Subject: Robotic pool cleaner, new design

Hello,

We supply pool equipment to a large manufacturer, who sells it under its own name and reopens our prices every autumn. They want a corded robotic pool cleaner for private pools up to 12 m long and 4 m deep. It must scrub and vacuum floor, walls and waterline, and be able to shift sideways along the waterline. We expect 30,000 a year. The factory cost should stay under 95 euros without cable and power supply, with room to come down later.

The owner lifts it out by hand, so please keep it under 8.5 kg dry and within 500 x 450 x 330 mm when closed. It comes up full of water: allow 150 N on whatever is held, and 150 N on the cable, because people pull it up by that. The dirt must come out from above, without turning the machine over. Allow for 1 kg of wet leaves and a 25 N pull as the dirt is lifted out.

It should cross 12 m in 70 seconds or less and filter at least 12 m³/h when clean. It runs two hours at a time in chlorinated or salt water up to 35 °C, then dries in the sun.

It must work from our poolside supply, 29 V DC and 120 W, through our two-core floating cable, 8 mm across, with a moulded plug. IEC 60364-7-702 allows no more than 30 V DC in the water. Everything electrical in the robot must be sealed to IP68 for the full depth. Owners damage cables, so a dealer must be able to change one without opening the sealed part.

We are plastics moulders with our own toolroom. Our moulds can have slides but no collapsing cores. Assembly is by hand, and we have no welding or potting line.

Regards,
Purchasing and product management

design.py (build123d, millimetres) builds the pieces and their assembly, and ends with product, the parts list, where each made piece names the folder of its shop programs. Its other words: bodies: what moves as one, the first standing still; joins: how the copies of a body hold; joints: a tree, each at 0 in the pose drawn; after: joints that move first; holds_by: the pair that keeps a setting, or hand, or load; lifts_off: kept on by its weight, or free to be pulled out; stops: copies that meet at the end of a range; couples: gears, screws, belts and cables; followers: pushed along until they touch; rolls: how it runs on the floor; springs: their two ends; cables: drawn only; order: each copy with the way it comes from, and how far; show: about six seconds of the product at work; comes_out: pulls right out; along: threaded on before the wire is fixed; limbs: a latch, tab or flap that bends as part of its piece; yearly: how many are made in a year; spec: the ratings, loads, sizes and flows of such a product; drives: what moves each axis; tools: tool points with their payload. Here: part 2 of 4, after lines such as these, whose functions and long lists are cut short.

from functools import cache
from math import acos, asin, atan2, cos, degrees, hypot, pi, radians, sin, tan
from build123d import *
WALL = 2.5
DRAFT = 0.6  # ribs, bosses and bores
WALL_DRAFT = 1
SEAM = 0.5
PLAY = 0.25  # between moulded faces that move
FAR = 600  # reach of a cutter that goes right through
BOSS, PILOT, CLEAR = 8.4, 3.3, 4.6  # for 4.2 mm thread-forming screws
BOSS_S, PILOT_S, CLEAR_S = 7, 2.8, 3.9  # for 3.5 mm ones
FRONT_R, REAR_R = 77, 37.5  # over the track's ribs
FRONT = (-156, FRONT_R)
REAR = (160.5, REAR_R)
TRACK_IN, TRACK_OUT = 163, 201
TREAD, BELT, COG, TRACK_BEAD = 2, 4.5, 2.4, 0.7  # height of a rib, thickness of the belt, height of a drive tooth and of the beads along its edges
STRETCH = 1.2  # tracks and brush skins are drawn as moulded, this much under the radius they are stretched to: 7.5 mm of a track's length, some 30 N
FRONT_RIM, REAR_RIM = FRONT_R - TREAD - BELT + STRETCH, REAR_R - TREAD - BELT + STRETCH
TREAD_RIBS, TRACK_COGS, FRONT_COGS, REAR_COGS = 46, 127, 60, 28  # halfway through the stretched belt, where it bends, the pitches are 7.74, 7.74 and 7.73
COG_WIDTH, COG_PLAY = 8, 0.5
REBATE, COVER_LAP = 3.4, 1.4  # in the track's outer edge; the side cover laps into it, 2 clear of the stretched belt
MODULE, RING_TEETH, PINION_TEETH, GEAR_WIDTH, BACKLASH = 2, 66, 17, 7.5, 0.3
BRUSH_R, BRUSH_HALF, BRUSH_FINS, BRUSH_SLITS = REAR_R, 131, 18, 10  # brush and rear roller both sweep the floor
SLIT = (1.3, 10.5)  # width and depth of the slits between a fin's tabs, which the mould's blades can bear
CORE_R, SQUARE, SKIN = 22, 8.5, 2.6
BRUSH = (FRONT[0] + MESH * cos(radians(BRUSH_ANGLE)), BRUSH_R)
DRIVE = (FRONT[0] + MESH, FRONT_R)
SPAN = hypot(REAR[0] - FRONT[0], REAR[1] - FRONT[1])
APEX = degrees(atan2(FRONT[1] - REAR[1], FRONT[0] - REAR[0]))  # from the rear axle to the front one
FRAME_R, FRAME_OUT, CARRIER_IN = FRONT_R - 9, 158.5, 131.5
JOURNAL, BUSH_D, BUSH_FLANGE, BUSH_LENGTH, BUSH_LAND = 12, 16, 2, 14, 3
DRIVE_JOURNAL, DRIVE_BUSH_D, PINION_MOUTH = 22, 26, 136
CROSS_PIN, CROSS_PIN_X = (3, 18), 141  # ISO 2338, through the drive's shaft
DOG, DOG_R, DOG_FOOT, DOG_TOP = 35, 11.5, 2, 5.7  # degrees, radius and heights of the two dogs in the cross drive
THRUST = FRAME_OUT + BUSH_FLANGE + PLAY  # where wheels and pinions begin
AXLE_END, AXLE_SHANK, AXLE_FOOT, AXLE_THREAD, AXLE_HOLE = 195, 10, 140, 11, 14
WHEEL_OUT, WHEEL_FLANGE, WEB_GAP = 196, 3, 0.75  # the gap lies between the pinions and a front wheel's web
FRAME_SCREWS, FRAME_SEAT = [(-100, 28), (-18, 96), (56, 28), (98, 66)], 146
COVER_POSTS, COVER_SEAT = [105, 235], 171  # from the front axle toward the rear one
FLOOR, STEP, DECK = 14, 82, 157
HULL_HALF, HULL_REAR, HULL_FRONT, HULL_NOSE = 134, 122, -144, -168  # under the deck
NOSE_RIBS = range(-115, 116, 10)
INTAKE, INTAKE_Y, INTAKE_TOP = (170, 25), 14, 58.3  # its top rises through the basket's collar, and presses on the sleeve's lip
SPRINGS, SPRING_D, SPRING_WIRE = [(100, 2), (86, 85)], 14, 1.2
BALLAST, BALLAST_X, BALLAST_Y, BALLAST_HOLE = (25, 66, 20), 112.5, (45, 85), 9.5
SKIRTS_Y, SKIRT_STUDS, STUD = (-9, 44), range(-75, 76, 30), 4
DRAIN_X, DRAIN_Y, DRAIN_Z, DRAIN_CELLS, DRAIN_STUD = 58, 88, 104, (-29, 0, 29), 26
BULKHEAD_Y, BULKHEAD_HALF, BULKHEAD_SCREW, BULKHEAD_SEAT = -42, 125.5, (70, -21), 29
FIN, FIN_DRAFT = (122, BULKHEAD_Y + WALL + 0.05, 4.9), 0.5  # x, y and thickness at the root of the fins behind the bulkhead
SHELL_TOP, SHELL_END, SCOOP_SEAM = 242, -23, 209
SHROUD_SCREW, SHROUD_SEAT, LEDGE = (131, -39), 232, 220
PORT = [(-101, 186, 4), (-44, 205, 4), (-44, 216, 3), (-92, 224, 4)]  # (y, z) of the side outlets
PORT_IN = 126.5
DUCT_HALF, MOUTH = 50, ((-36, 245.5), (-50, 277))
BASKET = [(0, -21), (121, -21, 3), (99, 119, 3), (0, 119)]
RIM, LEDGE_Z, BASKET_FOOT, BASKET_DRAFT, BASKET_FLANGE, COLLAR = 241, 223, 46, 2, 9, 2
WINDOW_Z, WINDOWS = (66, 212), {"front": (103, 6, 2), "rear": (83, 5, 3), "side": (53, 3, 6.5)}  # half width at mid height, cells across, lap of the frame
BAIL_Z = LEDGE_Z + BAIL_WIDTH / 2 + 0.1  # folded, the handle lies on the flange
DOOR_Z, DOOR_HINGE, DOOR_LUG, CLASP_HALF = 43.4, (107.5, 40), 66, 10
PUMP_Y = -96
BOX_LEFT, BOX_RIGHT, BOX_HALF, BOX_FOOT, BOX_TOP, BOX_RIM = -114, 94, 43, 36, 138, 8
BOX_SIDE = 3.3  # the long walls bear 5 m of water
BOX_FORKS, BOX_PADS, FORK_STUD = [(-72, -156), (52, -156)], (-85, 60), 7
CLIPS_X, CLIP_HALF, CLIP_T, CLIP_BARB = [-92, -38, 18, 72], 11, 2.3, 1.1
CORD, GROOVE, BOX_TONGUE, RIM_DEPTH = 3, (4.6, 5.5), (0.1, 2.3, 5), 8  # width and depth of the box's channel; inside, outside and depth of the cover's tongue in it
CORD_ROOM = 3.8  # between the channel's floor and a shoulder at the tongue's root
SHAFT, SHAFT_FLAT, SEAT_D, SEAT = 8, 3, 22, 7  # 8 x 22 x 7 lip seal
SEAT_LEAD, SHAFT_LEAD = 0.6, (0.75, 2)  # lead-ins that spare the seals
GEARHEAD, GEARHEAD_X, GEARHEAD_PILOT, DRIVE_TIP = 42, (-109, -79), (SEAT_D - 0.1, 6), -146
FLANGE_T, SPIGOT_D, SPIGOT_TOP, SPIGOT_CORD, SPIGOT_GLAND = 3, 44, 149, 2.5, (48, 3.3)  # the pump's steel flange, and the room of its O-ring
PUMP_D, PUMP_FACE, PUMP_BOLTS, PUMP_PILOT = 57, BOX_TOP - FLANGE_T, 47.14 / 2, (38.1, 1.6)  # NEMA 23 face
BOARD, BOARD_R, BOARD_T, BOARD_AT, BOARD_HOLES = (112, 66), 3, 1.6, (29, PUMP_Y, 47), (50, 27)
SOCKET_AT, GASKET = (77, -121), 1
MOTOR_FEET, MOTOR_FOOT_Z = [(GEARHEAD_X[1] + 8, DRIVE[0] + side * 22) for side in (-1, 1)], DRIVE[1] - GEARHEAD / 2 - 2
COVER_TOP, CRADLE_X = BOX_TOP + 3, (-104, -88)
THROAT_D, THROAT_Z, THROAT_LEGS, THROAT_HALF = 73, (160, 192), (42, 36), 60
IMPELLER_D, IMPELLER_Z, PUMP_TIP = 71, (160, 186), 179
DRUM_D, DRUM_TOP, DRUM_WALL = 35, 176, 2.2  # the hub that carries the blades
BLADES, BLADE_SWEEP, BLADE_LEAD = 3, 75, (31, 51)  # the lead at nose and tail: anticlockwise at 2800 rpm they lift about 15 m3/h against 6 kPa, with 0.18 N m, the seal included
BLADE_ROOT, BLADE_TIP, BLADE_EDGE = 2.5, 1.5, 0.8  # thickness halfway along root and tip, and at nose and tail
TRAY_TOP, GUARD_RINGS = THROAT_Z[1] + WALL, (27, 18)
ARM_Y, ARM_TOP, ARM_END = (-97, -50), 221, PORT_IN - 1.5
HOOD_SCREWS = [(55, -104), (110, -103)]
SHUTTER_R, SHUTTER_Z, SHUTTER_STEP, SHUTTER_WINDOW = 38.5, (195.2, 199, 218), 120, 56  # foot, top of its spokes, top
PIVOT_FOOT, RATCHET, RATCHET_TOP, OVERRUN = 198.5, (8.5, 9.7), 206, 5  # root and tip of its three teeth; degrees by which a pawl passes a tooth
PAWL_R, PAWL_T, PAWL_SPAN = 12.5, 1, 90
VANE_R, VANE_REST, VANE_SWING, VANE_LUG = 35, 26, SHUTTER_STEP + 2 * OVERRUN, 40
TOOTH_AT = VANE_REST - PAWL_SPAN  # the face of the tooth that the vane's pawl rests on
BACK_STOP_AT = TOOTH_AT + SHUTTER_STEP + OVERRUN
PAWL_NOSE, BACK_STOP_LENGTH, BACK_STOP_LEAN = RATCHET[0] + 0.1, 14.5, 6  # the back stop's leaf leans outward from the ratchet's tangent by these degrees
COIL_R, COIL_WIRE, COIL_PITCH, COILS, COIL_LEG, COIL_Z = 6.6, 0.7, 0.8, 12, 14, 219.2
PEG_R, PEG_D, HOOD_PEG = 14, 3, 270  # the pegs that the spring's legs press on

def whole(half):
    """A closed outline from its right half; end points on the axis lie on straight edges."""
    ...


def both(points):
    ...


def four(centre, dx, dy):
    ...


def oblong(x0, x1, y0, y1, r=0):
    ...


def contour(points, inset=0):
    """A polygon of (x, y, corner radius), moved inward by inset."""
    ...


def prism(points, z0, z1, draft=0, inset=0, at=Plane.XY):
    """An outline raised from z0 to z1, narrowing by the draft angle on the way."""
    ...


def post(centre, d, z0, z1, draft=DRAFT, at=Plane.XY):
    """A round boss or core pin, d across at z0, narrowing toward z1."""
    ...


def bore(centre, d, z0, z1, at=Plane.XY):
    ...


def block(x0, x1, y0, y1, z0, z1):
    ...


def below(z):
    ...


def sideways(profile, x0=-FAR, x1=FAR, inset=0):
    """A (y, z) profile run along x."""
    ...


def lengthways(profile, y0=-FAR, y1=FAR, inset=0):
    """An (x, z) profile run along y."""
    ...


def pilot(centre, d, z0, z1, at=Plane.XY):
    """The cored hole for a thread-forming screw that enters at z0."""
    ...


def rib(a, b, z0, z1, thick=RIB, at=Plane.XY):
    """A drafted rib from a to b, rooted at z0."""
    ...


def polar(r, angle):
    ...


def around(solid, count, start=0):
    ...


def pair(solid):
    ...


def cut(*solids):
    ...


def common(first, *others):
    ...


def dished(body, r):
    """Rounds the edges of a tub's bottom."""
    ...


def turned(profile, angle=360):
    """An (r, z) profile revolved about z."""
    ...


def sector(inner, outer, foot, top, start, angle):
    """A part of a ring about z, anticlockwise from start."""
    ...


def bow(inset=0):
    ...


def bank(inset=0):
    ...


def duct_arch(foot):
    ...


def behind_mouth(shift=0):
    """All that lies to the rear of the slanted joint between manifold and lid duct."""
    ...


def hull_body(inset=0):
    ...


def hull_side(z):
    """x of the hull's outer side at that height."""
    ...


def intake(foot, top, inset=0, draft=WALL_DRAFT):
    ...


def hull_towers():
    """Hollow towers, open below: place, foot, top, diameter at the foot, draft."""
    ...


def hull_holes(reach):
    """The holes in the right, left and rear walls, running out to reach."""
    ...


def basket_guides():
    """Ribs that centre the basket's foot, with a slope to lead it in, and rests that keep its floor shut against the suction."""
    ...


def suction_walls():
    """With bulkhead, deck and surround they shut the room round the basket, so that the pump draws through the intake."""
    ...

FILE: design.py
def make_hull():
    forks, wells = hull_towers()
    floor = FLOOR + WALL
    with BuildPart() as hull:
        add(common(hull_body(), below(DECK - 1)))
        # The deck closes the hull against shell and surround
        add(common(bow(WALL + SEAM), block(-FAR, FAR, -FAR, SHELL_END + 5, DECK - WALL, DECK)))
        add(common(bank(WALL + SEAM), block(-FAR, FAR, SHELL_END + 2, FAR, DECK - WALL, DECK)))
        add([solid for y in (-4, 8, 20, 32, 44, 68, 80) for solid in pair(rib((HULL_HALF - 2, y), (HULL_HALF + 4, y), DECK - 1, 120 - y / 4, 2.3))])
        add([rib((x, HULL_NOSE - 2), (x, HULL_NOSE + 3), DECK - 1, STEP + 1, 2.8) for x in NOSE_RIBS])
        add([boss for at in FRAME_SCREWS for boss in pair(post(at, BOSS + 0.3, hull_side(at[1]) - 1, FRAME_SEAT, at=Plane.YZ))])
        cut(hull_body(WALL))
        add([basket_guides(), *suction_walls()])
        add(intake(FLOOR + 1, INTAKE_TOP, -WALL))
        cut(intake(FLOOR - 1, INTAKE_TOP + 1))
        # The motor unit's forks slide onto two studs, which are short so that the screws clamp them, and its back stands on two pads
        for at, foot, top, d, draft in forks:
            add([post(at, d, foot + 1, top, draft), post(at, FORK_STUD, top - 1, BOX_TOP - 0.2)])
            cut(post(at, d - 2 * WALL, foot - 1, top - 11, draft), pilot(at, PILOT, BOX_TOP - 0.2, top - 12))
        add([rib((x, PUMP_Y + 16), (x, PUMP_Y + 38), FLOOR + 1, BOX_FOOT, 2.4) for x in BOX_PADS])
        for at, foot, top, d, draft in wells:
            add(post(at, d, foot + 1, top, draft))
            cut(post(at, d - 4.4, foot - 0.5, top - WALL, draft), bore(at, CLEAR, top - 5, top))
        for at, top in [(at, BULKHEAD_SEAT) for at in both([BULKHEAD_SCREW])] + [((BALLAST_X, y), floor + BALLAST[2] - 0.4) for y in BALLAST_Y]:
            add(post(at, BOSS + 0.4, FLOOR + 1, top))
            cut(pilot(at, PILOT, top, floor))
        for at in both(SPRINGS):  # the springs' end coils are opened 0.3 on these pegs
            add([bore(at, SPRING_D - 2 * SPRING_WIRE + 0.3, FLOOR + 1, floor + 2.8), post(at, 11.4, floor, FLOOR + 10, 2)])
            cut(post(at, 7.6, FLOOR + 10, floor))
        # Holes for the rubber studs; drains under a flap in the suction room, and open ones under the motor unit
        cut(*(bore(at, STUD, FLOOR - 1, floor + 1) for at in [(x, y) for x in SKIRT_STUDS for y in SKIRTS_Y] + [(x, DRAIN_Y - DRAIN_STUD) for x in DRAIN_CELLS]))
        cut(*(prism(oblong(x - 12, x + 12, DRAIN_Y - 17, DRAIN_Y + 17, 3), FLOOR - 1, floor + 1) for x in DRAIN_CELLS))
        cut(*(prism(oblong(x - 14, x + 14, BULKHEAD_Y - 12, BULKHEAD_Y - 4, 3), FLOOR - 1, floor + 1) for x in range(-100, 101, 40)))
        cut(*(hole for side in hull_holes(140) for hole in side))
    return hull.part


def make_bulkhead():
    """Parts the suction room from the motor unit's bay, and holds that unit down"""
    front, back, floor, half = BULKHEAD_Y, BULKHEAD_Y + WALL, FLOOR + WALL, BULKHEAD_HALF

    def web(a, b, y, thick=2.2):
        return rib(a, b, -(front + back) / 2, -y, thick, Plane.XZ)

    with BuildPart() as bulkhead:
        add(lengthways(oblong(-half, half, floor, LEDGE, 1), front, back))
        add([web((-119, z), (119, z), back + 9) for z in (60, 100, BOX_TOP, THROAT_Z[1])])
        add(web((-half + 0.2, LEDGE - 1.3), (half - 0.2, LEDGE - 1.3), BASKET[0][1] - BASKET_FLANGE + 3, 2.4))  # lies under the basket's flange
        wedge = [(back - 1, floor + 20), (back + 0.15, floor + 20), (back + (LEDGE - 2 - floor) * tan(radians(FIN_DRAFT)), LEDGE - 2), (back - 1, LEDGE - 2)]
        add(pair(sideways(wedge, half - 4, half - 0.1)))  # follows the draft of the hull's fins
        # A grid, too fine for a finger, lets the water through to the pump
        cut(*(lengthways(oblong(x - 4.2, x + 4.2, COVER_TOP + 2, THROAT_Z[1] - 4, 2), front - 1, back + 1) for x in (10.4 * (k - 4.5) for k in range(10))))
        # Lugs over the unit's end clips, and a rib to each side of its throat
        for x in (CLIPS_X[0], CLIPS_X[-1]):
            add([web((x - 9, COVER_TOP + CLIP_T + 1.5), (x + 9, COVER_TOP + CLIP_T + 1.5), front - 8, 3), web((x, COVER_TOP + CLIP_T + 1), (x, COVER_TOP + 16), front - 7)])
        add(pair(web((THROAT_HALF + 2, COVER_TOP + 6), (THROAT_HALF + 2, THROAT_Z[1] - 2), front - 4)))
        # Feet, slotted for their screws
        x, y = BULKHEAD_SCREW
        foot = web((x - 10, BULKHEAD_SEAT + WALL / 2), (x + 10, BULKHEAD_SEAT + WALL / 2), y + 5, WALL + 0.35)
        add(pair(foot.cut(prism(oblong(x - CLEAR / 2, x + CLEAR / 2, y - CLEAR / 2, y + 10, 2), 0, FAR))))
        gusset = sideways([(back - 1, BULKHEAD_SEAT + 1), (y + 4, BULKHEAD_SEAT + 1), (y + 4, BULKHEAD_SEAT + 3), (back - 1, BULKHEAD_SEAT + 16)])
        add([solid for side in (-8.6, 8.6) for solid in pair(common(web((x + side, BULKHEAD_SEAT), (x + side, 50), y + 5), gusset))])
    return bulkhead.part


def stud():
    """A rubber stud that is pulled through the hull's wall."""
    r = STUD / 2
    return turned([(0, 0.5), (r, 0.5), (r, -WALL - 0.05), (r + 0.6, -WALL - 0.05), (r + 0.6, -WALL - 0.8), (1.2, -WALL - 4), (0, -WALL - 4)])


def make_drain_flap():
    """The pump sucks it shut; it falls open when the robot is lifted out"""
    with BuildPart() as flap:
        with BuildSketch():
            with Locations((0, 5)):
                RectangleRounded(92, 56, 4)
        extrude(amount=1.2)
        add([stud().translate((x, DRAIN_STUD, 0)) for x in DRAIN_CELLS])
    return flap.part


def make_skirt():
    """Narrows the gap to the pool's floor beside the intake, and folds over stones"""
    half = INTAKE[0] / 2
    with BuildPart() as skirt:
        with BuildSketch():
            RectangleRounded(2 * half + 4, 13, 3)
        extrude(amount=1.6)
        add(rib((-half, 0), (half, 0), 1, 8, 1.8))
        add([stud().translate((x, 0, 0)) for x in SKIRT_STUDS])
    return skirt.part


def make_ballast():
    """Low and to the right, against the drive motor on the left"""
    with BuildPart() as ballast:
        Box(*BALLAST, align=(Align.CENTER, Align.CENTER, Align.MIN))
        with Locations(*((0, y - sum(BALLAST_Y) / 2, BALLAST[2]) for y in BALLAST_Y)):
            Hole(BALLAST_HOLE / 2)
    return ballast.part


def make_basket_spring():
    """Four press the basket up against the shut lid. Drawn at that length; with the lid open they lift it 2.5 mm"""
    with BuildPart() as spring:
        with BuildSketch():
            Circle(SPRING_D / 2)
            Circle(SPRING_D / 2 - SPRING_WIRE, mode=Mode.SUBTRACT)
        extrude(amount=DOOR_Z - FLOOR - WALL)
    return spring.part


# ---- Running gear. Wheels, tracks and covers lie about z, which is x in the robot, with their own x toward the nose ----
def loop(front_r):
    """The outline round both axles, front_r from the front one."""
    rear_r, lean = front_r - FRONT_R + REAR_R, 90 + degrees(asin((FRONT_R - REAR_R) / SPAN))
    a, b = Vector(*polar(front_r, lean)), Vector(*polar(rear_r, lean)) - Vector(SPAN, 0)
    c, d = Vector(b.X, -b.Y), Vector(a.X, -a.Y)
    return Wire([Edge.make_three_point_arc(d, (front_r, 0), a), Edge.make_line(a, b), Edge.make_three_point_arc(b, (-SPAN - rear_r, 0), c), Edge.make_line(c, d)])


def band(stations):
    """A solid through (z, front radius) stations of that outline."""
    return Solid.make_loft([Pos(0, 0, z) * loop(r) for z, r in stations], ruled=True)


def along_loop(front_r, count):
    """Evenly spaced planes on that outline, the first at the nose, each with x pointing outward."""
    rear_r, lean = front_r - FRONT_R + REAR_R, pi / 2 + asin((FRONT_R - REAR_R) / SPAN)
    run = SPAN * sin(lean)
    half = front_r * lean + run + rear_r * (pi - lean)
    planes = []
    for k in range(count):
        s = 2 * half * min(k, count - k) / count
        straight, rest = min(max(s - front_r * lean, 0), run), max(s - front_r * lean - run, 0)
        angle = min(s / front_r, lean) + rest / rear_r
        r, flip = front_r + (rear_r - front_r) * straight / run, 1 if 2 * k <= count else -1
        planes.append(Plane((r * cos(angle) - SPAN * straight / run, flip * r * sin(angle), 0), (cos(angle), flip * sin(angle), 0), (0, 0, 1)))
    return planes


def cog(root, play=0):
    tip = root + COG + (0.1 if play else -0.2)
    return [(root - 1, -1.9 - play), (tip, -1.1 - play), (tip, 1.1 + play), (root - 1, 1.9 + play)]


def make_track():
    outer, inner = FRONT_R - TREAD, FRONT_RIM - STRETCH
    bead = outer + TRACK_BEAD
    with BuildPart() as track:
        add(band([(TRACK_IN, outer - 0.3), (TRACK_IN + 1, bead), (TRACK_IN + 2.5, bead), (TRACK_IN + 4, outer),
                  (TRACK_OUT - 5.5, outer), (TRACK_OUT - 4, bead), (TRACK_OUT - 1, bead), (TRACK_OUT, outer + 0.1)]))
        cut(band([(TRACK_IN - 1, inner), (TRACK_OUT + 1, inner)]), band([(WHEEL_OUT + 1, inner + REBATE), (TRACK_OUT + 1, inner + REBATE)]))
        section = [(-0.8, TRACK_IN + 0.6), (0.2, TRACK_IN + 0.6), (TREAD, TRACK_IN + 3), (TREAD, TRACK_OUT - 4.5), (0.2, TRACK_OUT - 0.4), (-0.8, TRACK_OUT - 0.4)]
        tread = common(lengthways(section, -3, 3), prism([(-2, -2.6), (TREAD + 0.1, -1.3), (TREAD + 0.1, 1.3), (-2, 2.6)], 0, FAR))
        add([plane * tread for plane in along_loop(outer, TREAD_RIBS)])
        cut(*(prism(cog(-BELT / 2, COG_PLAY), TRACK_IN - 1, TRACK_IN + COG_WIDTH, at=plane) for plane in along_loop(inner + BELT / 2, TRACK_COGS)))
    return track.part


def gear_outline(teeth, root, tip, thicker):
    """Involute teeth of 20 degrees between two radii, the first on the x axis."""
    pitch = MODULE * teeth / 2
    base = pitch * cos(radians(20))
    involute = lambda r: tan(acos(min(base / r, 1))) - acos(min(base / r, 1))
    half = lambda r: degrees((pi * MODULE / 2 + thicker) / (2 * pitch) + involute(pitch) - involute(r))
    start, edges = max(root, base), []
    for k in range(teeth):
        centre = 360 * k / teeth
        flanks = [[polar(r, centre + side * half(r)) for r in (start, (start + tip) / 2, tip)] for side in (-1, 1)]
        feet = [polar(root, centre + side * half(start)) for side in (-1, 1)]
        edges += [Edge.make_three_point_arc(*flank) for flank in flanks] + [Edge.make_line(flanks[0][2], flanks[1][2])]
        edges += [Edge.make_line(foot, flank[0]) for foot, flank in zip(feet, flanks) if start > root]
        edges.append(Edge.make_line(feet[1], polar(root, centre + 360 / teeth - half(start))))
    return Face(Wire(edges))


def bush_key(centre, start, way, play=0, at=Plane.XY, d=BUSH_D):
    x, y = centre
    return prism(oblong(x + d / 2 - 1, x + d / 2 + 0.9 + play, y - 1.2 - play, y + 1.2 + play), start, start + way * (6 + 3 * play), DRAFT, at=at)


def bush_seat(centre, mouth, end, at=Plane.XY, d=BUSH_D):
    return post(centre, d - 0.06, mouth, end, at=at).fuse(bush_key(centre, mouth, 1 if end > mouth else -1, 0.1, at, d))


def flanged_bush(d, hole):
    """Runs in water. A key keeps it from turning in its seat, and its flange is shut in"""
    with BuildPart() as bush:
        with BuildSketch():
            Circle(d / 2 + 2)
        extrude(amount=BUSH_FLANGE)
        add(post((0, 0), d, 0, -BUSH_LENGTH))
        chamfer(bush.edges().sort_by(Axis.Z)[0], 0.5)
        add(bush_key((0, 0), 0, -1, d=d))
        cut(*hole)
    return bush.part


def make_bush():
    """In a side frame. Its bore has the taper of the moulded journals."""
    return flanged_bush(BUSH_D, [post((0, 0), JOURNAL + 0.2 + PLAY, BUSH_FLANGE, -BUSH_LENGTH)])


def make_drive_bush():
    return flanged_bush(DRIVE_BUSH_D, [post((0, 0), DRIVE_JOURNAL + PLAY, BUSH_FLANGE, -BUSH_LENGTH)])


def make_wheel_bush():
    """Its bore is straight at the flange and widens from there, so that a front wheel bears at both ends of its hub, 34 apart, and rocks 0.3 degrees at most."""
    d, land = JOURNAL + 0.2, BUSH_FLANGE - BUSH_LAND
    return flanged_bush(BUSH_D, [turned([(0, BUSH_FLANGE), (d / 2, BUSH_FLANGE), (d / 2, land), (d / 2 + (land + BUSH_LENGTH) * tan(radians(DRAFT)), -BUSH_LENGTH), (0, -BUSH_LENGTH)])])


def wheel_body(r, web, cogs, start=0):
    """A rim with a flange and the track's cogs, on a web that ends at that height."""
    with BuildPart(mode=Mode.PRIVATE) as body:
        add(turned([(0, THRUST), (r + WHEEL_FLANGE, THRUST), (r + WHEEL_FLANGE, THRUST + 2), (r + 0.2, THRUST + 2), (r - 0.2, WHEEL_OUT - 1), (r - 0.8, WHEEL_OUT), (r - 2.1, WHEEL_OUT), (r - 2.55, web), (0, web)]))
        add(around(prism(cog(r), THRUST + 1, TRACK_IN + COG_WIDTH - PLAY, WALL_DRAFT), cogs, start))
    return body.part


def make_front_wheel():
    web, hub = THRUST + GEAR_WIDTH + WEB_GAP, (THRUST + BUSH_FLANGE, AXLE_END - PLAY - BUSH_FLANGE)
    ring = MODULE * RING_TEETH / 2
    with BuildPart() as wheel:
        add(wheel_body(FRONT_RIM, web + WALL, FRONT_COGS))
        with BuildSketch(Plane.XY.offset(THRUST)):  # ring gear
            add(gear_outline(RING_TEETH, ring - 0.75 * MODULE, ring + 1.25 * MODULE, BACKLASH / 2))
        extrude(amount=web - THRUST, mode=Mode.SUBTRACT)
        add([post((0, 0), BUSH_D + 5.4, web + 1, end) for end in hub])
        add(around(rib((BUSH_D / 2 + 1, 0), (FRONT_RIM - 1.5, 0), web + 1, web + 15, 1.8), 8))
        cut(*(bush_seat((0, 0), mouth, sum(hub) / 2) for mouth in hub))
    return wheel.part


def journal(top=THRUST + 0.5, foot=BRUSH_HALF + 0.5, play=0):
    """It tapers toward the middle of the robot, like its bush."""
    return post((0, 0), JOURNAL + 0.2 + play + 2 * (top - THRUST) * tan(radians(DRAFT)), top, foot)


def square_end():
    return prism(oblong(-SQUARE / 2, SQUARE / 2, -SQUARE / 2, SQUARE / 2, 0.6), BRUSH_HALF + 1, BRUSH_HALF - 15, DRAFT, -0.03)


def rear_rim():
    """The track has a land at its tail, between two pockets."""
    with BuildPart(mode=Mode.PRIVATE) as rim:
        add(wheel_body(REAR_RIM, THRUST + WALL, REAR_COGS, 180 / REAR_COGS))
        add(around(rib((6, 0), (REAR_RIM - 1.5, 0), THRUST + 1, THRUST + 20, 1.8), 6))
    return rim.part


def make_rear_wheel():
    """On the left. Runs in a bush, and its square end turns the rear roller"""
    with BuildPart() as wheel:
        add([rear_rim(), journal(), square_end(), post((0, 0), 14, THRUST + 1, WHEEL_OUT)])
        cut(post((0, 0), 10, WHEEL_OUT, BRUSH_HALF - 16, 2.2))
    return wheel.part


def make_idler_wheel():
    """On the right. It is loose on its shaft, so that the roller doesn't tie the two tracks together"""
    with BuildPart() as wheel:
        add([rear_rim(), post((0, 0), JOURNAL + 6, THRUST + 1, WHEEL_OUT - WALL - PLAY)])
        cut(journal(WHEEL_OUT, THRUST, PLAY))
    return wheel.part


def make_idler_shaft():
    """Carries the roller's right end through its bush, and the idler wheel under its head"""
    with BuildPart() as shaft:
        add([journal(WHEEL_OUT - 1), square_end(), bore((0, 0), JOURNAL + 5, WHEEL_OUT - WALL, WHEEL_OUT)])
        cut(post((0, 0), 8.4, WHEEL_OUT, BRUSH_HALF - 16, 1.5))
    return shaft.part


def pinion_teeth():
    pitch = MODULE * PINION_TEETH / 2
    with BuildPart(mode=Mode.PRIVATE) as gear:
        with BuildSketch(Plane.XY.offset(THRUST)):
            add(gear_outline(PINION_TEETH, pitch - 1.25 * MODULE, pitch + MODULE, -BACKLASH / 2))
        extrude(amount=GEAR_WIDTH)
    return gear.part


def make_brush_pinion():
    """Meshes with the left ring gear and turns the brush, which carries the drive across"""
    with BuildPart() as pinion:
        add([pinion_teeth(), journal(), square_end()])
        cut(turned([(6.2, THRUST + WALL), (12, THRUST + WALL), (12.1, THRUST + 9), (6.1, THRUST + 9)]))
        cut(post((0, 0), 7.8, THRUST + GEAR_WIDTH, BRUSH_HALF - 16, 2))
    return pinion.part


def make_brush_shaft():
    """The right end of the brush. Its head carries the loose pinion, and a dog that drives it"""
    with BuildPart() as shaft:
        add([journal(), square_end(), bore((0, 0), 2 * DOG_R, THRUST, THRUST + DOG_FOOT), post((0, 0), JOURNAL + 0.1, THRUST + 1, THRUST + GEAR_WIDTH)])
        add(sector(JOURNAL / 2 - 1, DOG_R - 0.2, THRUST + 1, THRUST + DOG_TOP - PLAY, 0, DOG))
        cut(post((0, 0), 7.6, THRUST + GEAR_WIDTH, BRUSH_HALF - 16, 2))
    return shaft.part


def make_loose_pinion():
    """Turns the right ring gear once the brush's dog has come round to its own."""
    with BuildPart() as pinion:
        add(pinion_teeth())
        cut(bore((0, 0), 2 * DOG_R + PLAY, THRUST, THRUST + DOG_TOP), bore((0, 0), JOURNAL + PLAY, THRUST, THRUST + GEAR_WIDTH))
        add(sector(JOURNAL / 2 + 0.3, DOG_R + 1, THRUST + DOG_FOOT + PLAY, THRUST + DOG_TOP + 1, DOG, DOG))
    return pinion.part


def flatted(d, z0, z1, draft=0):
    """The pump shaft's end, or the hole for it."""
    return common(post((0, 0), d, z0, z1, draft), prism(oblong(-d, d / 2 - SHAFT / 2 + SHAFT_FLAT, -d, d), z0, z1, draft))


def make_drive_pinion():
    """Turns the left ring gear. The cross pin of the motor's shaft lies in its slot, with 0.5 of float, and bears on it with 14 MPa at the motor's peak"""
    (pin, length), top, rim = CROSS_PIN, -DRIVE_TIP + 1, THRUST + GEAR_WIDTH
    slot = oblong(-length / 2 - 0.4, length / 2 + 0.4, -pin / 2 - 0.15, pin / 2 + 0.15, 0.5)
    with BuildPart() as pinion:
        add([pinion_teeth(), post((0, 0), DRIVE_JOURNAL, THRUST, PINION_MOUTH)])
        cut(post((0, 0), DRIVE_JOURNAL - 4.3, rim, PINION_MOUTH + 2.4), post((0, 0), 24, rim, THRUST + WALL))
        # A bridge across the hollow journal holds the socket and the slot
        add([post((0, 0), SHAFT + 5.2, PINION_MOUTH + 1, top), rib((1.2 - DRIVE_JOURNAL / 2, 0), (DRIVE_JOURNAL / 2 - 1.2, 0), PINION_MOUTH + 1, top, pin + 4.6)])
        cut(post((0, 0), SHAFT + 1.1, PINION_MOUTH, top + 1), prism(slot, PINION_MOUTH, CROSS_PIN_X + pin + 1, DRAFT))
        # Lead-ins for the shaft and the pin
        mouth = [(-3, PINION_MOUTH), (3, PINION_MOUTH), (1, PINION_MOUTH + 2), (-1, PINION_MOUTH + 2)]
        cut(post((0, 0), SHAFT + 3, PINION_MOUTH, PINION_MOUTH + 1.5, 45), sideways(mouth, -length / 2 - 0.3, length / 2 + 0.3))
    return pinion.part


def axle_profile():
    r, shank = JOURNAL / 2, AXLE_SHANK / 2
    return [(0, AXLE_FOOT), (shank - 0.6, AXLE_FOOT), (shank, AXLE_FOOT + 1.5), (shank, FRAME_OUT), (r + 1.5, FRAME_OUT), (r + 1.5, THRUST - PLAY), (r, THRUST - PLAY),
            (r, AXLE_END - 0.5), (r - 0.5, AXLE_END), (0, AXLE_END)]


def make_stub_axle():
    """Knurled into the side frame, tapped M4 for the side cover"""
    with BuildPart() as axle:
        with BuildSketch(Plane.XZ):
            Polygon(*axle_profile(), align=None)
        revolve(axis=Axis.Z)
        with Locations((0, 0, AXLE_END)):
            CounterSinkHole(2, 2.2, AXLE_THREAD, 90)
            Hole(1.65, AXLE_HOLE)
    return axle.part


def right_side(axle=FRONT, angle=APEX, side=1):
    """Where a piece drawn about z sits on an axle."""
    return Plane((0, *axle), (0, *polar(1, angle)), (side, 0, 0))


def cover_post(distance):
    return FRONT[0] - polar(distance, APEX)[0], FRONT[1] - polar(distance, APEX)[1]


def frame_seats(driven):
    """Place, diameter and inner end of each bush's seat."""
    return [(BRUSH, BUSH_D, CARRIER_IN), (REAR, BUSH_D, CARRIER_IN)] + [(DRIVE, DRIVE_BUSH_D, hull_side(DRIVE[1] + DRIVE_BUSH_D / 2 + 3))] * driven


def side_frame(driven):
    """Carries both axles and the brush on one side, and closes the ring gear."""
    at, inner, r = Plane.YZ, FRAME_OUT - WALL, FRAME_R
    y, z = BRUSH
    with BuildPart(mode=Mode.PRIVATE) as frame:
        add(right_side() * band([(FRAME_OUT, r), (inner - 6, r - 0.15)]))
        cut(right_side() * band([(inner, r - WALL), (inner - 7, r - WALL + 0.15)]))
        # Brush carrier: a housing with a shelf on top and a keeper on its nose
        housing = [(y - 16, z - 16, 14), (y + 16, z - 16, 14), (y + 16, z + 41, 2), (y + 2, z + 41, 2), (y - 16, z + 17, 8)]
        add(prism(housing, inner + 1, CARRIER_IN + 1.5, DRAFT, at=at))
        cut(prism(housing, inner, CARRIER_IN, -DRAFT, 2.4, at))
        add([rib((y - 15, z + dz), (y - 21, z + dz), inner + 1, CARRIER_IN + 3, 2.4, at) for dz in (-2, 14)])
        add(prism(oblong(y - 21.5, y - 15, z - 2, z + 14), inner + 1, inner - 8, DRAFT, at=at).cut(prism(oblong(y - 19.2, y - 16.1, z + 1, z + 11), inner, inner - 9, -DRAFT, at=at)))
        seats = frame_seats(driven)
        add([rib(a, b, inner + 1, inner - 5, at=at) for a, b in zip([FRONT, *FRAME_SCREWS[:3], FRAME_SCREWS[0]], [*FRAME_SCREWS, FRAME_SCREWS[2]])])
        add([post(centre, d + 5.4, inner + 1, end, at=at) for centre, d, end in seats] + [post(FRONT, AXLE_SHANK + 7, inner + 1, AXLE_FOOT, at=at)])
        add([post(centre, 13.6, inner + 1, FRAME_SEAT - 2, at=at) for centre in FRAME_SCREWS])
        add([post(cover_post(d), BOSS + 0.3, inner + 1, COVER_SEAT, at=at) for d in COVER_POSTS])
        cut(*(bush_seat(centre, FRAME_OUT, end, at, d) for centre, d, end in seats), post(FRONT, AXLE_SHANK - 0.04, FRAME_OUT, AXLE_FOOT, 0, at))
        cut(*(pilot(cover_post(d), PILOT, COVER_SEAT, inner, at) for d in COVER_POSTS))
        for centre in FRAME_SCREWS:  # a well for the screw's head, and a socket for the hull's boss
            cut(post(centre, 9.4, FRAME_OUT, FRAME_SEAT + WALL, at=at), bore(centre, CLEAR, FRAME_SEAT, inner, at), post(centre, BOSS + 0.6, FRAME_SEAT - 2, FRAME_SEAT, 5, at))
    return frame.part


def make_right_frame():
    with BuildPart() as frame:
        add(side_frame(False))
    return frame.part


def make_left_frame():
    with BuildPart() as frame:
        add(side_frame(True).mirror(Plane.YZ))
    return frame.part


def make_side_cover():
    """Keeps wheels and track on"""
    r, inner = FRONT_RIM + COVER_LAP, TRACK_OUT - WALL
    with BuildPart() as cover:
        add(band([(WHEEL_OUT + 2, r), (TRACK_OUT - 0.8, r - 0.1), (TRACK_OUT, r - 1)]))
        cut(band([(WHEEL_OUT + 1, r - WALL), (inner, r - WALL - 0.1)]), band([(TRACK_OUT - 0.5, r - 12), (TRACK_OUT + 1, r - 10)]))
        add(post((-SPAN, 0), 15, inner + 1, WHEEL_OUT + PLAY))
        cut(post((-SPAN, 0), 10.5, WHEEL_OUT, inner))
        add([rib((-82, y), (-SPAN + 45, y * 0.62), inner + 1, inner - 8) for y in (42, -42)])
        for x, seat in [(0, AXLE_END)] + [(-d, COVER_SEAT) for d in COVER_POSTS]:
            add(post((x, 0), 15, inner + 1, seat, WALL_DRAFT))
            cut(post((x, 0), 10.5, TRACK_OUT, seat + WALL, WALL_DRAFT), bore((x, 0), CLEAR, seat - 1, seat + 5))
    return cover.part


def core_profile():
    """Outline and holes of the extruded core: two keyways for the skins, a square for the pinions, four chambers."""
    with BuildSketch(mode=Mode.PRIVATE) as profile:
        Circle(CORE_R)
        with Locations((CORE_R, 0), (-CORE_R, 0)):
            Rectangle(4, 4, mode=Mode.SUBTRACT)
        with BuildSketch(mode=Mode.SUBTRACT):
            Circle(CORE_R - 1.8)
            Rectangle(2 * CORE_R, 1.6, mode=Mode.SUBTRACT)
            Rectangle(1.6, 2 * CORE_R, mode=Mode.SUBTRACT)
            RectangleRounded(SQUARE + 5, SQUARE + 5, 2, mode=Mode.SUBTRACT)
            with Locations((CORE_R, 0), (-CORE_R, 0)):
                Rectangle(7.6, 7.6, mode=Mode.SUBTRACT)
        Rectangle(SQUARE, SQUARE, mode=Mode.SUBTRACT)
    return profile.sketch


def make_brush_core():
    """One for the brush and one for the rear roller"""
    with BuildPart() as core:
        extrude(core_profile(), amount=BRUSH_HALF, both=True)
    return core.part


def make_brush_skin():
    """Half a brush: fins, slit into tabs. Moulded as a sleeve between jaws, not flat and wrapped"""
    pitch, hub, (slit, deep) = BRUSH_HALF / BRUSH_SLITS, CORE_R - STRETCH + SKIN, SLIT
    fin = prism([(hub - 0.5, -1.1), (BRUSH_R, -0.7), (BRUSH_R, 0.7), (hub - 0.5, 1.1)], slit / 2, BRUSH_HALF - slit / 2)
    fin = fin.cut(*(block(BRUSH_R - deep, FAR, -2, 2, k * pitch - slit / 2, k * pitch + slit / 2) for k in range(1, BRUSH_SLITS)))
    with BuildPart() as brush:
        with BuildSketch():
            Circle(hub)
            Circle(CORE_R - STRETCH, mode=Mode.SUBTRACT)
            with PolarLocations(CORE_R - STRETCH, 2):  # keys
                Rectangle(3.2, 4)
        extrude(amount=BRUSH_HALF)
        add(around(fin, BRUSH_FINS))
    return brush.part


# ---- Sealed motor unit
BOX_PLAN = oblong(BOX_LEFT, BOX_RIGHT, PUMP_Y - BOX_HALF, PUMP_Y + BOX_HALF, 11)
BOX_ROOM = oblong(BOX_LEFT, BOX_RIGHT, PUMP_Y - BOX_HALF + BOX_SIDE - WALL, PUMP_Y + BOX_HALF - BOX_SIDE + WALL, 11)
DRIVE_SEAT = GEARHEAD_X[0] - GEARHEAD_PILOT[1]  # the drive's seal stands on the gearhead's pilot, in the same bore
DRIVE_MOUTH, PUMP_SEAT = DRIVE_SEAT - SEAT - SEAT_LEAD, SPIGOT_TOP - SEAT - SEAT_LEAD
PUMP_AT = (0, PUMP_Y)
CLIP_PLACES = [Plane((x, PUMP_Y + side * (BOX_HALF + BOX_RIM), BOX_TOP), (0, -side, 0), (-side, 0, 0)) for x in CLIPS_X for side in (1, -1)]
CLIP_PLACES += [Plane((x, PUMP_Y, BOX_TOP), (-side, 0, 0), (0, side, 0)) for x, side in ((BOX_RIGHT + BOX_RIM, 1), (BOX_LEFT - BOX_RIM, -1))]

def box_body(inset=0):
    return dished(prism(BOX_ROOM if inset else BOX_PLAN, BOX_TOP, BOX_FOOT + inset, WALL_DRAFT, inset), 4 - inset)


def drive_bore():
    """Centres the gearhead and holds its seal."""
    r = SEAT_D / 2
    mouth = [(r, -DRIVE_MOUTH - SEAT_LEAD), (r + SEAT_LEAD, -DRIVE_MOUTH), (r + SEAT_LEAD, 1 - DRIVE_MOUTH), (0, 1 - DRIVE_MOUTH)]
    return right_side(DRIVE, 0, -1) * turned([(0, -GEARHEAD_X[0]), (r, -GEARHEAD_X[0]), *mouth])


def frame_of(plan, outer, inner, z0, z1, draft=DRAFT):
    """A wall, or a channel, between two offsets from an outline."""
    return prism(plan, z0, z1, draft, -outer).cut(prism(plan, z0, z1, -draft, -inner))


def fork(x, y):
    """It slides onto a stud of the hull as the shaft passes the hull's side."""
    r = FORK_STUD / 2 + 0.1
    slot = [(x - 7, y - r - 2), (x - 3, y - r), (x + r, y - r, r - 0.1), (x + r, y + r, r - 0.1), (x - 3, y + r), (x - 7, y + r + 2)]
    return prism(oblong(x - 6, x + 8, y - 7, y + 11, 1), BOX_TOP - WALL, BOX_TOP).cut(prism(slot, BOX_TOP - 5, BOX_TOP))


def make_motor_box():
    floor = BOX_FOOT + WALL
    with BuildPart() as box:
        add(box_body())
        add([prism(BOX_PLAN, BOX_TOP, BOX_TOP - RIM_DEPTH, WALL_DRAFT, -BOX_RIM), *(fork(*at) for at in BOX_FORKS)])
        add(post(DRIVE, SEAT_D + 6, BOX_LEFT + 2.5, DRIVE_MOUTH, at=Plane.YZ))
        cut(box_body(WALL), drive_bore())
        # The channel for the cover's tongue and the O-ring, with a lead-in
        cut(frame_of(BOX_PLAN, GROOVE[0], 0, BOX_TOP, BOX_TOP - GROOVE[1]))
        cut(prism(BOX_PLAN, BOX_TOP, BOX_TOP - 1.6, 25, -GROOVE[0] - 0.6).cut(prism(BOX_PLAN, 0, FAR, inset=-1)))
        for at, top, d, hole in [(at, MOTOR_FOOT_Z, BOSS_S, PILOT_S) for at in MOTOR_FEET] + [(at, BOARD_AT[2], 6, 2.3) for at in four(BOARD_AT, *BOARD_HOLES)]:
            add(post(at, d, floor - 1, top))
            cut(pilot(at, hole, top, floor - 0.5))
        # A pen for the desiccant. It stays clear of the gearhead, which rests on its pilot and two bosses
        add([rib((x, DRIVE[0] - 18), (x, DRIVE[0] + 18), floor - 1, MOTOR_FOOT_Z - 0.5, 2) for x in CRADLE_X])
        add([rib((CRADLE_X[0], DRIVE[0] + y), (CRADLE_X[1], DRIVE[0] + y), floor - 1, MOTOR_FOOT_Z - 4, 2) for y in (16.5, -16.5)])
    return box.part


def clip_room():
    return [place * block(-4, 8.8, -RIM_DEPTH - 4, COVER_TOP - BOX_TOP + CLIP_T + 0.3, -CLIP_HALF - PLAY, CLIP_HALF + PLAY) for place in CLIP_PLACES]


def flange_gland():
    r, deep, neck = SPIGOT_GLAND[0] / 2, BOX_TOP + SPIGOT_GLAND[1], SPIGOT_D / 2 + 0.15
    return turned([(0, BOX_TOP), (r + 0.4, BOX_TOP), (r, BOX_TOP + 0.8), (r, deep), (neck, deep), (neck, SPIGOT_TOP), (0, SPIGOT_TOP)]).translate(PUMP_AT)


def make_box_cover():
    with BuildPart() as cover:
        add(block(-THROAT_HALF, THROAT_HALF, BULKHEAD_Y - 6, BULKHEAD_Y - 0.3, BOX_TOP, COVER_TOP))  # reaches the bulkhead, between the clips
        cut(*clip_room())
        add(prism(BOX_PLAN, BOX_TOP, COVER_TOP, inset=-BOX_RIM))
        cut(*(place * block(4, 7.7, COVER_TOP - BOX_TOP - CLIP_BARB - 0.1, 5, -CLIP_HALF - PLAY, CLIP_HALF + PLAY) for place in CLIP_PLACES))  # a pocket for each clip's barb
        add(frame_of(BOX_PLAN, BOX_TONGUE[1], BOX_TONGUE[0], BOX_TOP, BOX_TOP - BOX_TONGUE[2]))
        add(frame_of(BOX_PLAN, GROOVE[0] - 0.2, BOX_TONGUE[1] - 1, BOX_TOP, BOX_TOP - GROOVE[1] + CORD_ROOM))
        add(post(PUMP_AT, SPIGOT_GLAND[0] + 2 * WALL, BOX_TOP + 1, BOX_TOP + SPIGOT_GLAND[1] + 2))  # a collar over the flange's O-ring
        add([rib((x, PUMP_Y - 38), (x, PUMP_Y + 38), BOX_TOP + 1, COVER_TOP + 6, 2) for x in (-100, -82, -64)])
        add([rib((x, PUMP_Y - 6), (x, PUMP_Y + 38), BOX_TOP + 1, COVER_TOP + 6, 2) for x in (64, 82)])
        cut(flange_gland(), bore(SOCKET_AT, 16.2, 0, FAR))
        # Blind bosses: for the pump's screws from inside, and for the throat's from outside
        for spots, top, mouth, end in ((four(PUMP_AT, PUMP_BOLTS, PUMP_BOLTS), SPIGOT_TOP, BOX_TOP, SPIGOT_TOP - 2.4), (four(PUMP_AT, *THROAT_LEGS), THROAT_Z[0], THROAT_Z[0], COVER_TOP + 2)):
            add([post(at, BOSS_S + 0.4, BOX_TOP + 1, top) for at in spots])
            cut(*(pilot(at, PILOT_S, mouth, end) for at in spots))
    return cover.part


def flange_room():
    """The recess for the pump motor's pilot, the shaft's way and the seat of its seal, as (r, z)."""
    r, (pilot_d, pilot_high) = SEAT_D / 2, PUMP_PILOT
    pilot_r, deep = pilot_d / 2 + 0.025, PUMP_FACE + pilot_high + 0.2
    return [(pilot_r + 0.4, PUMP_FACE), (pilot_r, PUMP_FACE + 0.4), (pilot_r, deep), (r - 2.5, deep), (r - 2.5, PUMP_SEAT), (r, PUMP_SEAT), (r, SPIGOT_TOP - SEAT_LEAD), (r + SEAT_LEAD, SPIGOT_TOP)]


def flange_plate(foot, thick):
    """The outline and screw holes of a NEMA 23 face."""
    with BuildPart(mode=Mode.PRIVATE) as plate:
        with BuildSketch(Plane.XY.offset(foot)):
            RectangleRounded(PUMP_D, PUMP_D, 4.5)
            with GridLocations(2 * PUMP_BOLTS, 2 * PUMP_BOLTS, 2, 2):
                Circle(2.25, mode=Mode.SUBTRACT)
        extrude(amount=thick)
    return plate.part


def make_pump_flange():
    """Centres the pump motor on its seal, and leads its heat into the water under the impeller: on thermal paste about 0.9 K/W, so that its 15 W warm it by 14 K."""
    r, room = SPIGOT_D / 2, flange_room()
    with BuildPart() as plate:
        add(flange_plate(PUMP_FACE, FLANGE_T))
        add(turned([(0, BOX_TOP), (r, BOX_TOP), (r, SPIGOT_TOP - 0.8), (r - 0.8, SPIGOT_TOP), (0, SPIGOT_TOP)]))
        cut(turned([(0, PUMP_FACE), *room, (0, SPIGOT_TOP)]))
        cut(turned([(13.8, SPIGOT_TOP), (14, PUMP_SEAT - 1, 1.5), (r - 3, PUMP_SEAT - 1, 1.5), (r - 2.8, SPIGOT_TOP)]))  # a moat, which adds to the wetted face
    return plate.part


def make_box_clip():
    """Only keeps the cover from lifting, so it stands unloaded. Goes on with pliers, and off with a screwdriver.
    Drawn about its length; x runs in from the edge of the flanges, y up from their joint."""
    top, low = COVER_TOP - BOX_TOP, -RIM_DEPTH
    profile = [(-2.5, low - 2.6, 2), (6.5, low - 2.6), (6.5, low - 0.9), (5.5, low - 0.25), (-0.1, low), (-0.1, top), (4.1, top), (4.1, top - CLIP_BARB), (4.7, top - CLIP_BARB),
               (8.5, top + 0.5), (8.5, top + CLIP_T), (-2.5, top + CLIP_T, 2)]
    with BuildPart() as clip:
        add([prism(profile, 0, end, DRAFT) for end in (CLIP_HALF, -CLIP_HALF)])
    return clip.part


def make_o_ring():
    """Squeezed sideways by 23 %, between the cover's tongue and the channel's outer wall, however far the clips give."""
    path = contour(BOX_PLAN, -(GROOVE[0] + BOX_TONGUE[1]) / 2 + 0.03)
    with BuildPart() as ring:
        with BuildSketch(Plane(path @ 0, (path % 0).cross(Vector(0, 0, 1)), path % 0)):
            Circle(CORD / 2)
        sweep(path=path)
    return ring.part


def make_flange_seal():
    """Squeezed sideways by 20 %."""
    with BuildPart() as ring:
        Torus((SPIGOT_D + SPIGOT_CORD) / 2, SPIGOT_CORD / 2)
    return ring.part


def throat_housing(inset=0):
    plan = oblong(-THROAT_HALF, THROAT_HALF, PUMP_Y - BOX_HALF - BOX_RIM + 1, 0, 6)
    return prism(plan, COVER_TOP - inset, THROAT_Z[1] - inset, DRAFT, inset)


def throat_wells(inset=0):
    return [post(at, 12.4 - 2 * inset, THROAT_Z[1], THROAT_Z[0] + inset * 1.25, WALL_DRAFT) for at in four(PUMP_AT, *THROAT_LEGS)]


def make_throat():
    """The impeller's tube hangs in a housing that stands on the box cover, and is open to the bulkhead's grid."""
    foot, top = THROAT_Z
    r = THROAT_D / 2
    with BuildPart() as throat:
        add(throat_housing())
        cut(throat_housing(WALL), block(-FAR, FAR, BULKHEAD_Y - 0.3, FAR, 0, FAR), *clip_room())
        add([post(PUMP_AT, 2 * (r + WALL), top - 1, foot), *throat_wells()])
        cut(turned([(0, foot), (r + 1.2, foot), (r + 0.2, foot + 2), (r - 0.1, top), (0, top)]).translate(PUMP_AT))
        cut(*throat_wells(2), *(bore(at, CLEAR_S, foot - 1, top) for at in four(PUMP_AT, *THROAT_LEGS)))
        for at in both(HOOD_SCREWS[:1]):
            add(post(at, BOSS_S + 0.4, top, top - 12))
            cut(pilot(at, PILOT_S, top, top - 10))
    return throat.part


def blade_stations():
    """Angle and height along the middle of a blade, whose lead grows evenly from nose to tail."""
    nose, tail = BLADE_LEAD
    angles = [BLADE_SWEEP * k / 8 for k in range(9)]
    return [(angle, IMPELLER_Z[0] + 4 + (nose + (tail - nose) * angle / BLADE_SWEEP / 2) * angle / 360) for angle in angles]


def blade():
    """A cambered foil, which thins toward nose and tail."""
    inner, outer = (DRUM_D - DRUM_WALL) / 2, IMPELLER_D / 2
    sections = []
    for angle, z in blade_stations():
        fullness = 1 - (2 * angle / BLADE_SWEEP - 1) ** 2
        root, tip = ((BLADE_EDGE + (thick - BLADE_EDGE) * fullness) / 2 for thick in (BLADE_ROOT, BLADE_TIP))
        sections.append(Rot(0, 0, -angle) * (Plane.XZ * contour([(inner, z - root), (outer, z - tip), (outer, z + tip), (inner, z + root)])))
    return Solid.make_loft(sections)


def under_blades(r):
    """All that lies under the middle of the blades, out to that radius."""
    sections = []
    for angle, z in blade_stations():
        end = BLADE_SWEEP + 14 - angle / 12
        sections.append(Pos(0, 0, z) * contour([polar(3, -end), *(polar(r, (end - angle) * k / 3 - end) for k in range(4)), polar(3, -angle)]))
    return around(Solid.make_loft(sections), BLADES)


def make_impeller():
    foot, top = IMPELLER_Z
    r, web = DRUM_D / 2, DRUM_TOP - DRUM_WALL
    with BuildPart() as impeller:
        add(turned([(0, foot), (r - 0.55, foot), (r - 0.05, foot + 0.5), (r, foot + 4), (r - 0.15, DRUM_TOP, 2), (0, DRUM_TOP)]))
        add([common(post((0, 0), DRUM_D + 0.2, foot + 3, top, -DRAFT), sector) for sector in under_blades(IMPELLER_D / 2)])  # under the blades the hub is drafted the other way
        add(around(blade(), BLADES))
        cut(turned([(0, foot), (r - DRUM_WALL, foot), (r - DRUM_WALL - 0.15, web, 1), (0, web)]))  # hollow from below, round the shaft's boss
        add(turned([(0, foot), (6.5, foot), (7, foot + 0.5), (7.2, web + 1), (7, top - 1), (6, top), (0, top)]))
        cut(flatted(SHAFT + 0.3, foot, PUMP_TIP, 0.55), bore((0, 0), 4.3, foot, top), post((0, 0), 9, top, PUMP_TIP + WALL))
    return impeller.part


# ---- Manifold: a hood on a tray, which leads the jet to the lid duct and to the side ports ----
BACK_WALL = [(ARM_Y[1] + 0.5, THROAT_Z[1]), (ARM_Y[1] + 2, ARM_TOP + 1), (MOUTH[0][0] - 1, MOUTH[0][1])]  # (y, z)


def arm_body(inset=0):
    return sideways([(ARM_Y[0] - 1, 150), (ARM_Y[0] + 1, ARM_TOP, 9), (ARM_Y[1] - 1, ARM_TOP, 9), (ARM_Y[1] + 0.6, 150)], inset=inset)


def hood_body(inset=0):
    roof = [(PUMP_Y - 45, 150), (PUMP_Y - 43, 224, 14), (-113, 245, 24), (-66, 251, 10), (-42, 288), (0, 288), (0, 150)]
    with BuildPart(mode=Mode.PRIVATE) as body:
        add(common(sideways(roof, inset=inset), lengthways(duct_arch(140), inset=inset + 0.6)))
        add(common(arm_body(inset), prism(oblong(-ARM_END - 0.4, ARM_END + 0.4, -200, 0), 155, 230, DRAFT, inset)))
    return body.part


def arm_mouths(reach=FAR):
    return pair(common(sideways(PORT, ARM_END - 6, reach, 2.1), arm_body(WALL + 0.8)).cut(below(TRAY_TOP + 2)))


def behind_wall(shift=0):
    line = [(y + shift, z) for y, z in BACK_WALL]
    return sideways([(line[0][0] - 2, 140), *line, (50, line[-1][1]), (50, 140)])


def make_manifold_hood():
    with BuildPart() as hood:
        add(hood_body())
        add([prism(oblong(x - 5, x + 5, y - 5, y + 9, 3), TRAY_TOP, TRAY_TOP + WALL) for x, y in both(HOOD_SCREWS)])
        add([common(rib((x, MOUTH[1][0] - 9), (x, MOUTH[1][0] - 2), 255, MOUTH[1][1] - 4, 1.9), hood_body().translate((0, 0, 5))) for x in (-3.6, 0, 3.6)])  # a grip, to lift it out by
        cut(hood_body(WALL), below(TRAY_TOP), behind_wall(), behind_mouth(-1).cut(below(MOUTH[0][1])))
        cut(*(bore(at, CLEAR_S, 190, 200) for at in both(HOOD_SCREWS)), *arm_mouths(PORT_IN))
        # The pivot of shutter and vane with a lug that stops the vane, the peg for its spring, and a rib that keeps the spring down
        add(common(rib((-8, PUMP_Y), (8, PUMP_Y), 260, COIL_Z + COILS * COIL_PITCH + 0.7, 2.2), hood_body(WALL / 2)))
        x, y = polar(PEG_R, HOOD_PEG)
        add(common(post((x, PUMP_Y + y), PEG_D - 0.06, COIL_Z + COILS * COIL_PITCH - 3, 260, -DRAFT), hood_body(WALL / 2)))
        add([common(post(PUMP_AT, 10, SHUTTER_Z[2] + PLAY, 260, -DRAFT), hood_body(WALL / 2)), post(PUMP_AT, BOSS_S + 0.2, SHUTTER_Z[2] + 1, PIVOT_FOOT)])
        add(sector(3, 4.9, SHUTTER_Z[2] - 2.7, SHUTTER_Z[2] + 1, VANE_REST + 180, VANE_LUG).translate(PUMP_AT))
        cut(pilot(PUMP_AT, PILOT_S, PIVOT_FOOT, PIVOT_FOOT + 14), post(PUMP_AT, 3.2, PIVOT_FOOT + 14, 222, -DRAFT), post(PUMP_AT, 5.6, 222, 260, -DRAFT))
    return hood.part


SEAT_X, SEAT_Y = polar(SHUTTER_R + 1, 30 + SHUTTER_WINDOW / 2)[0], PUMP_Y + polar(SHUTTER_R + 1, 30 - SHUTTER_WINDOW / 2)[1]  # edges of the right seat's opening


def tunnel(reach):
    """The way from the shutter's seat into the right arm."""
    way = block(SEAT_X, reach, SEAT_Y, 0, TRAY_TOP + 2, SHUTTER_Z[2] - 1)
    return way.cut(behind_wall(-WALL), bore(PUMP_AT, 2 * SHUTTER_R, 0, FAR))


def pawl(tip, foot, top, anchor):
    """A springy arc that points clockwise, from its anchor's radius to a nose that lies in the ratchet at that angle."""
    inner, outer, root, nose = PAWL_R - PAWL_T / 2, PAWL_R + PAWL_T / 2, tip + PAWL_SPAN, PAWL_NOSE
    with BuildPart(mode=Mode.PRIVATE) as arm:
        add([sector(inner, outer, foot, top, tip + 1, PAWL_SPAN - 1), sector(inner, anchor, foot, top, root - 4, 8)])
        add(prism([polar(nose, tip + 0.5), polar(outer, tip + 0.5), polar(PAWL_R, tip + 18), polar(nose, tip + 6)], foot, top))
    return arm.part


def back_stop_point(along, across=0):
    """A point of the back stop's leaf, from the inner corner of its nose."""
    return Vector(PAWL_NOSE + across + along * tan(radians(BACK_STOP_LEAN)), along).rotate(Axis.Z, BACK_STOP_AT + 0.5) + Vector(*PUMP_AT)


def make_manifold_tray():
    foot, r, half = THROAT_Z[1], THROAT_D / 2, DUCT_HALF - 0.6 - WALL
    plan = whole([(0, PUMP_Y - 45), (DUCT_HALF + 1, PUMP_Y - 45, 4), (DUCT_HALF + 2, -110, 3), (ARM_END, -109, 4), (ARM_END, BACK_WALL[0][0]), (0, BACK_WALL[0][0])])
    with BuildPart() as tray:
        # A seat to each side, which the shutter closes
        add(pair(prism(oblong(SEAT_X - WALL, half, SEAT_Y - 4, 0), foot + 1, ARM_TOP - 1, DRAFT).cut(behind_wall(-1), post(PUMP_AT, 2 * SHUTTER_R + 2.8, foot, ARM_TOP, -DRAFT))))
        cut(*pair(tunnel(half + 1)))
        add(prism(plan, foot, TRAY_TOP))
        add(common(behind_wall(-WALL).cut(behind_wall()), prism(oblong(-half, half, -80, 0), foot + 1, MOUTH[0][1] - 0.5, DRAFT)))
        cut(bore(PUMP_AT, THROAT_D - 1, 0, FAR))
        with BuildSketch(Plane((*PUMP_AT, foot))):  # a guard over the impeller
            for ring_r in GUARD_RINGS:
                Circle(ring_r + 0.8)
                Circle(ring_r - 0.8, mode=Mode.SUBTRACT)
            with PolarLocations((r + GUARD_RINGS[-1]) / 2, 4, 45):
                Rectangle(r - GUARD_RINGS[-1], 1.8)
        extrude(amount=WALL)
        # The back stop holds the shutter against the swirl: a straight leaf from the inner ring, which a tooth pushes end on and so draws in
        leaf = [back_stop_point(along, across) for along, across in ((0, 0), (0, PAWL_T), (BACK_STOP_LENGTH, PAWL_T), (BACK_STOP_LENGTH, 0))]
        add(prism([(corner.X, corner.Y) for corner in leaf], foot, TRAY_TOP))
        cut(*(bore(at, CLEAR_S, foot, TRAY_TOP) for at in both(HOOD_SCREWS[:1])))
        add([post(at, BOSS_S + 0.3, foot + 1, foot - 9) for at in both(HOOD_SCREWS[1:])])
        cut(*(pilot(at, PILOT_S, TRAY_TOP, foot - 10) for at in both(HOOD_SCREWS[1:])))
    return tray.part


def make_shutter():
    """A sleeve with one window. As drawn that faces the nose and both side ports are shut; each pause of the pump turns it a third of a turn clockwise,
    to the left port, to the right one, and shut again. So either side jet has the pump's full speed, to shift the robot along the waterline."""
    foot, spokes, top = SHUTTER_Z
    root, tip = RATCHET
    with BuildPart() as shutter:
        add(turned([(SHUTTER_R - 1.1, foot), (SHUTTER_R + 1.1, foot), (SHUTTER_R + 0.85, top), (SHUTTER_R - 0.85, top)]))
        edges = [polar(80, 270 - OVERRUN + side * SHUTTER_WINDOW / 2) for side in (1, -1)]
        cut(prism([(0, 0), *edges], foot + 2, top, -DRAFT))
        add(around(rib((root - 1, 0), (SHUTTER_R, 0), foot, spokes, 2), 3, 90 - OVERRUN))
        # The hub is a ratchet for both pawls
        tooth = [(0, 0), polar(root - 0.5, -55), polar(root + 0.6, -25), polar(tip, -5), polar(tip, 0)]
        add([solid for end in (THROAT_Z[1], RATCHET_TOP) for solid in (post((0, 0), 2 * root, foot, end), *around(prism(tooth, foot, end, DRAFT), 3, TOOTH_AT))])
        web = PIVOT_FOOT + PLAY
        cut(post((0, 0), BOSS_S + 0.4, RATCHET_TOP, web), post((0, 0), 13.6, THROAT_Z[1], web), turned([(5.5, RATCHET_TOP), (5.6, web + 2), (6.8, web + 2), (6.9, RATCHET_TOP)]))
    return shutter.part


def make_vane():
    """From about three quarters of the pump's speed the swirl on its blades (some 40 N mm at full speed) holds it at its far stop, with its pawl behind the next tooth.
    When the pump stops, the spring (20 N mm there, 10 at rest) brings it back, and the shutter with it."""
    foot, hub, top = SHUTTER_Z[1] + 1.5, RATCHET_TOP + PLAY, SHUTTER_Z[2]
    with BuildPart() as vane:
        add(post((0, 0), 12.8, hub, top))
        add(around(rib((4, 0), (VANE_R, 0), foot, top, 2).cut(post((0, 0), 2 * PAWL_R - PAWL_T, foot, hub)), 3))
        add([pawl(-PAWL_SPAN, foot, foot + 3, PAWL_R + 1), post((PEG_R, 0), PEG_D + 0.4, foot, top + 4)])
        cut(post((0, 0), BOSS_S + 0.5, top, hub), sector(3, 5.2, top - 3, top, 180 - VANE_SWING, VANE_SWING + VANE_LUG))
    return vane.part


def spring_legs():
    """Root and tip of the lower leg, which presses on the vane's peg, and of the upper one; and the degrees wound between them."""
    lag = degrees(acos((COIL_R + (COIL_WIRE + PEG_D) / 2) / PEG_R))
    start, end = VANE_REST - lag, HOOD_PEG - 360 + lag
    wound = 360 * COILS + start - end
    roots = Vector(*polar(COIL_R, start), COIL_Z), Vector(*polar(COIL_R, end), COIL_Z + COIL_PITCH * wound / 360)
    return [(root, root + Vector(*polar(COIL_LEG, heading))) for root, heading in zip(roots, (start + 90, end - 90))], wound


def make_shutter_spring():
    legs, _ = spring_legs()
    with BuildPart() as spring:
        with BuildSketch(Plane.XY.offset(COIL_Z - COIL_WIRE / 2 - 0.02)):
            Circle(COIL_R + COIL_WIRE / 2 + 0.02)
            Circle(COIL_R - COIL_WIRE / 2 - 0.02, mode=Mode.SUBTRACT)
        extrude(amount=legs[1][0].Z - COIL_Z + COIL_WIRE + 0.04)
        add([Solid.make_cylinder(COIL_WIRE / 2, COIL_LEG, Plane(root, z_dir=tip - root)) for root, tip in legs])
    return spring.part


# ---- Filter basket ----
def basket_body(inset=0, foot=BASKET_FOOT):
    return prism(whole(BASKET), RIM, foot, BASKET_DRAFT, inset - (RIM - LEDGE_Z) * tan(radians(BASKET_DRAFT)))


def basket_wall(name, side=1):
    """The inside of a wall at the middle of its window: x across, y up, z outward."""
    (_, front), (wide, _, _), (narrow, rear, _), _ = BASKET
    z, lean = sum(WINDOW_Z) / 2, radians(BASKET_DRAFT)
    middle, out = {"front": ((0, front), (0, -1)), "rear": ((0, rear), (0, 1)), "side": ((side * (wide + narrow) / 2, (front + rear) / 2), (side * (rear - front), wide - narrow))}[name]
    out = Vector(*out).normalized()
    origin = Vector(*middle, z) - out * (WALL + (LEDGE_Z - z) * tan(lean))
    return Plane(origin, Vector(0, 0, 1).cross(out), out * cos(lean) - Vector(0, 0, sin(lean)))


def window(name):
    half, high = WINDOWS[name][0], (WINDOW_Z[1] - WINDOW_Z[0]) / 2
    spread = high * tan(radians(BASKET_DRAFT))
    return whole([(half - spread, -high, 3), (half + spread, high, 3)])


def window_slide(name, side=1, reach=20):
    wall = basket_wall(name, side)
    way = {"front": Vector(0, -1, 0), "rear": Vector(0, 1, 0), "side": Vector(side, 0, 0)}[name]
    return Solid.extrude(Face(wall * contour(window(name))).translate(way * -3), way * reach)


BASKET_WALLS = [("front", 1), ("rear", 1), ("side", 1), ("side", -1)]


def bail_holes(d, reach=20):
    return [bore((0, BAIL_Z), d, -y + 4 * way, -y - reach * way, Plane.XZ) for y, way in ((BASKET[0][1], -1), (BASKET[-1][1], 1))]
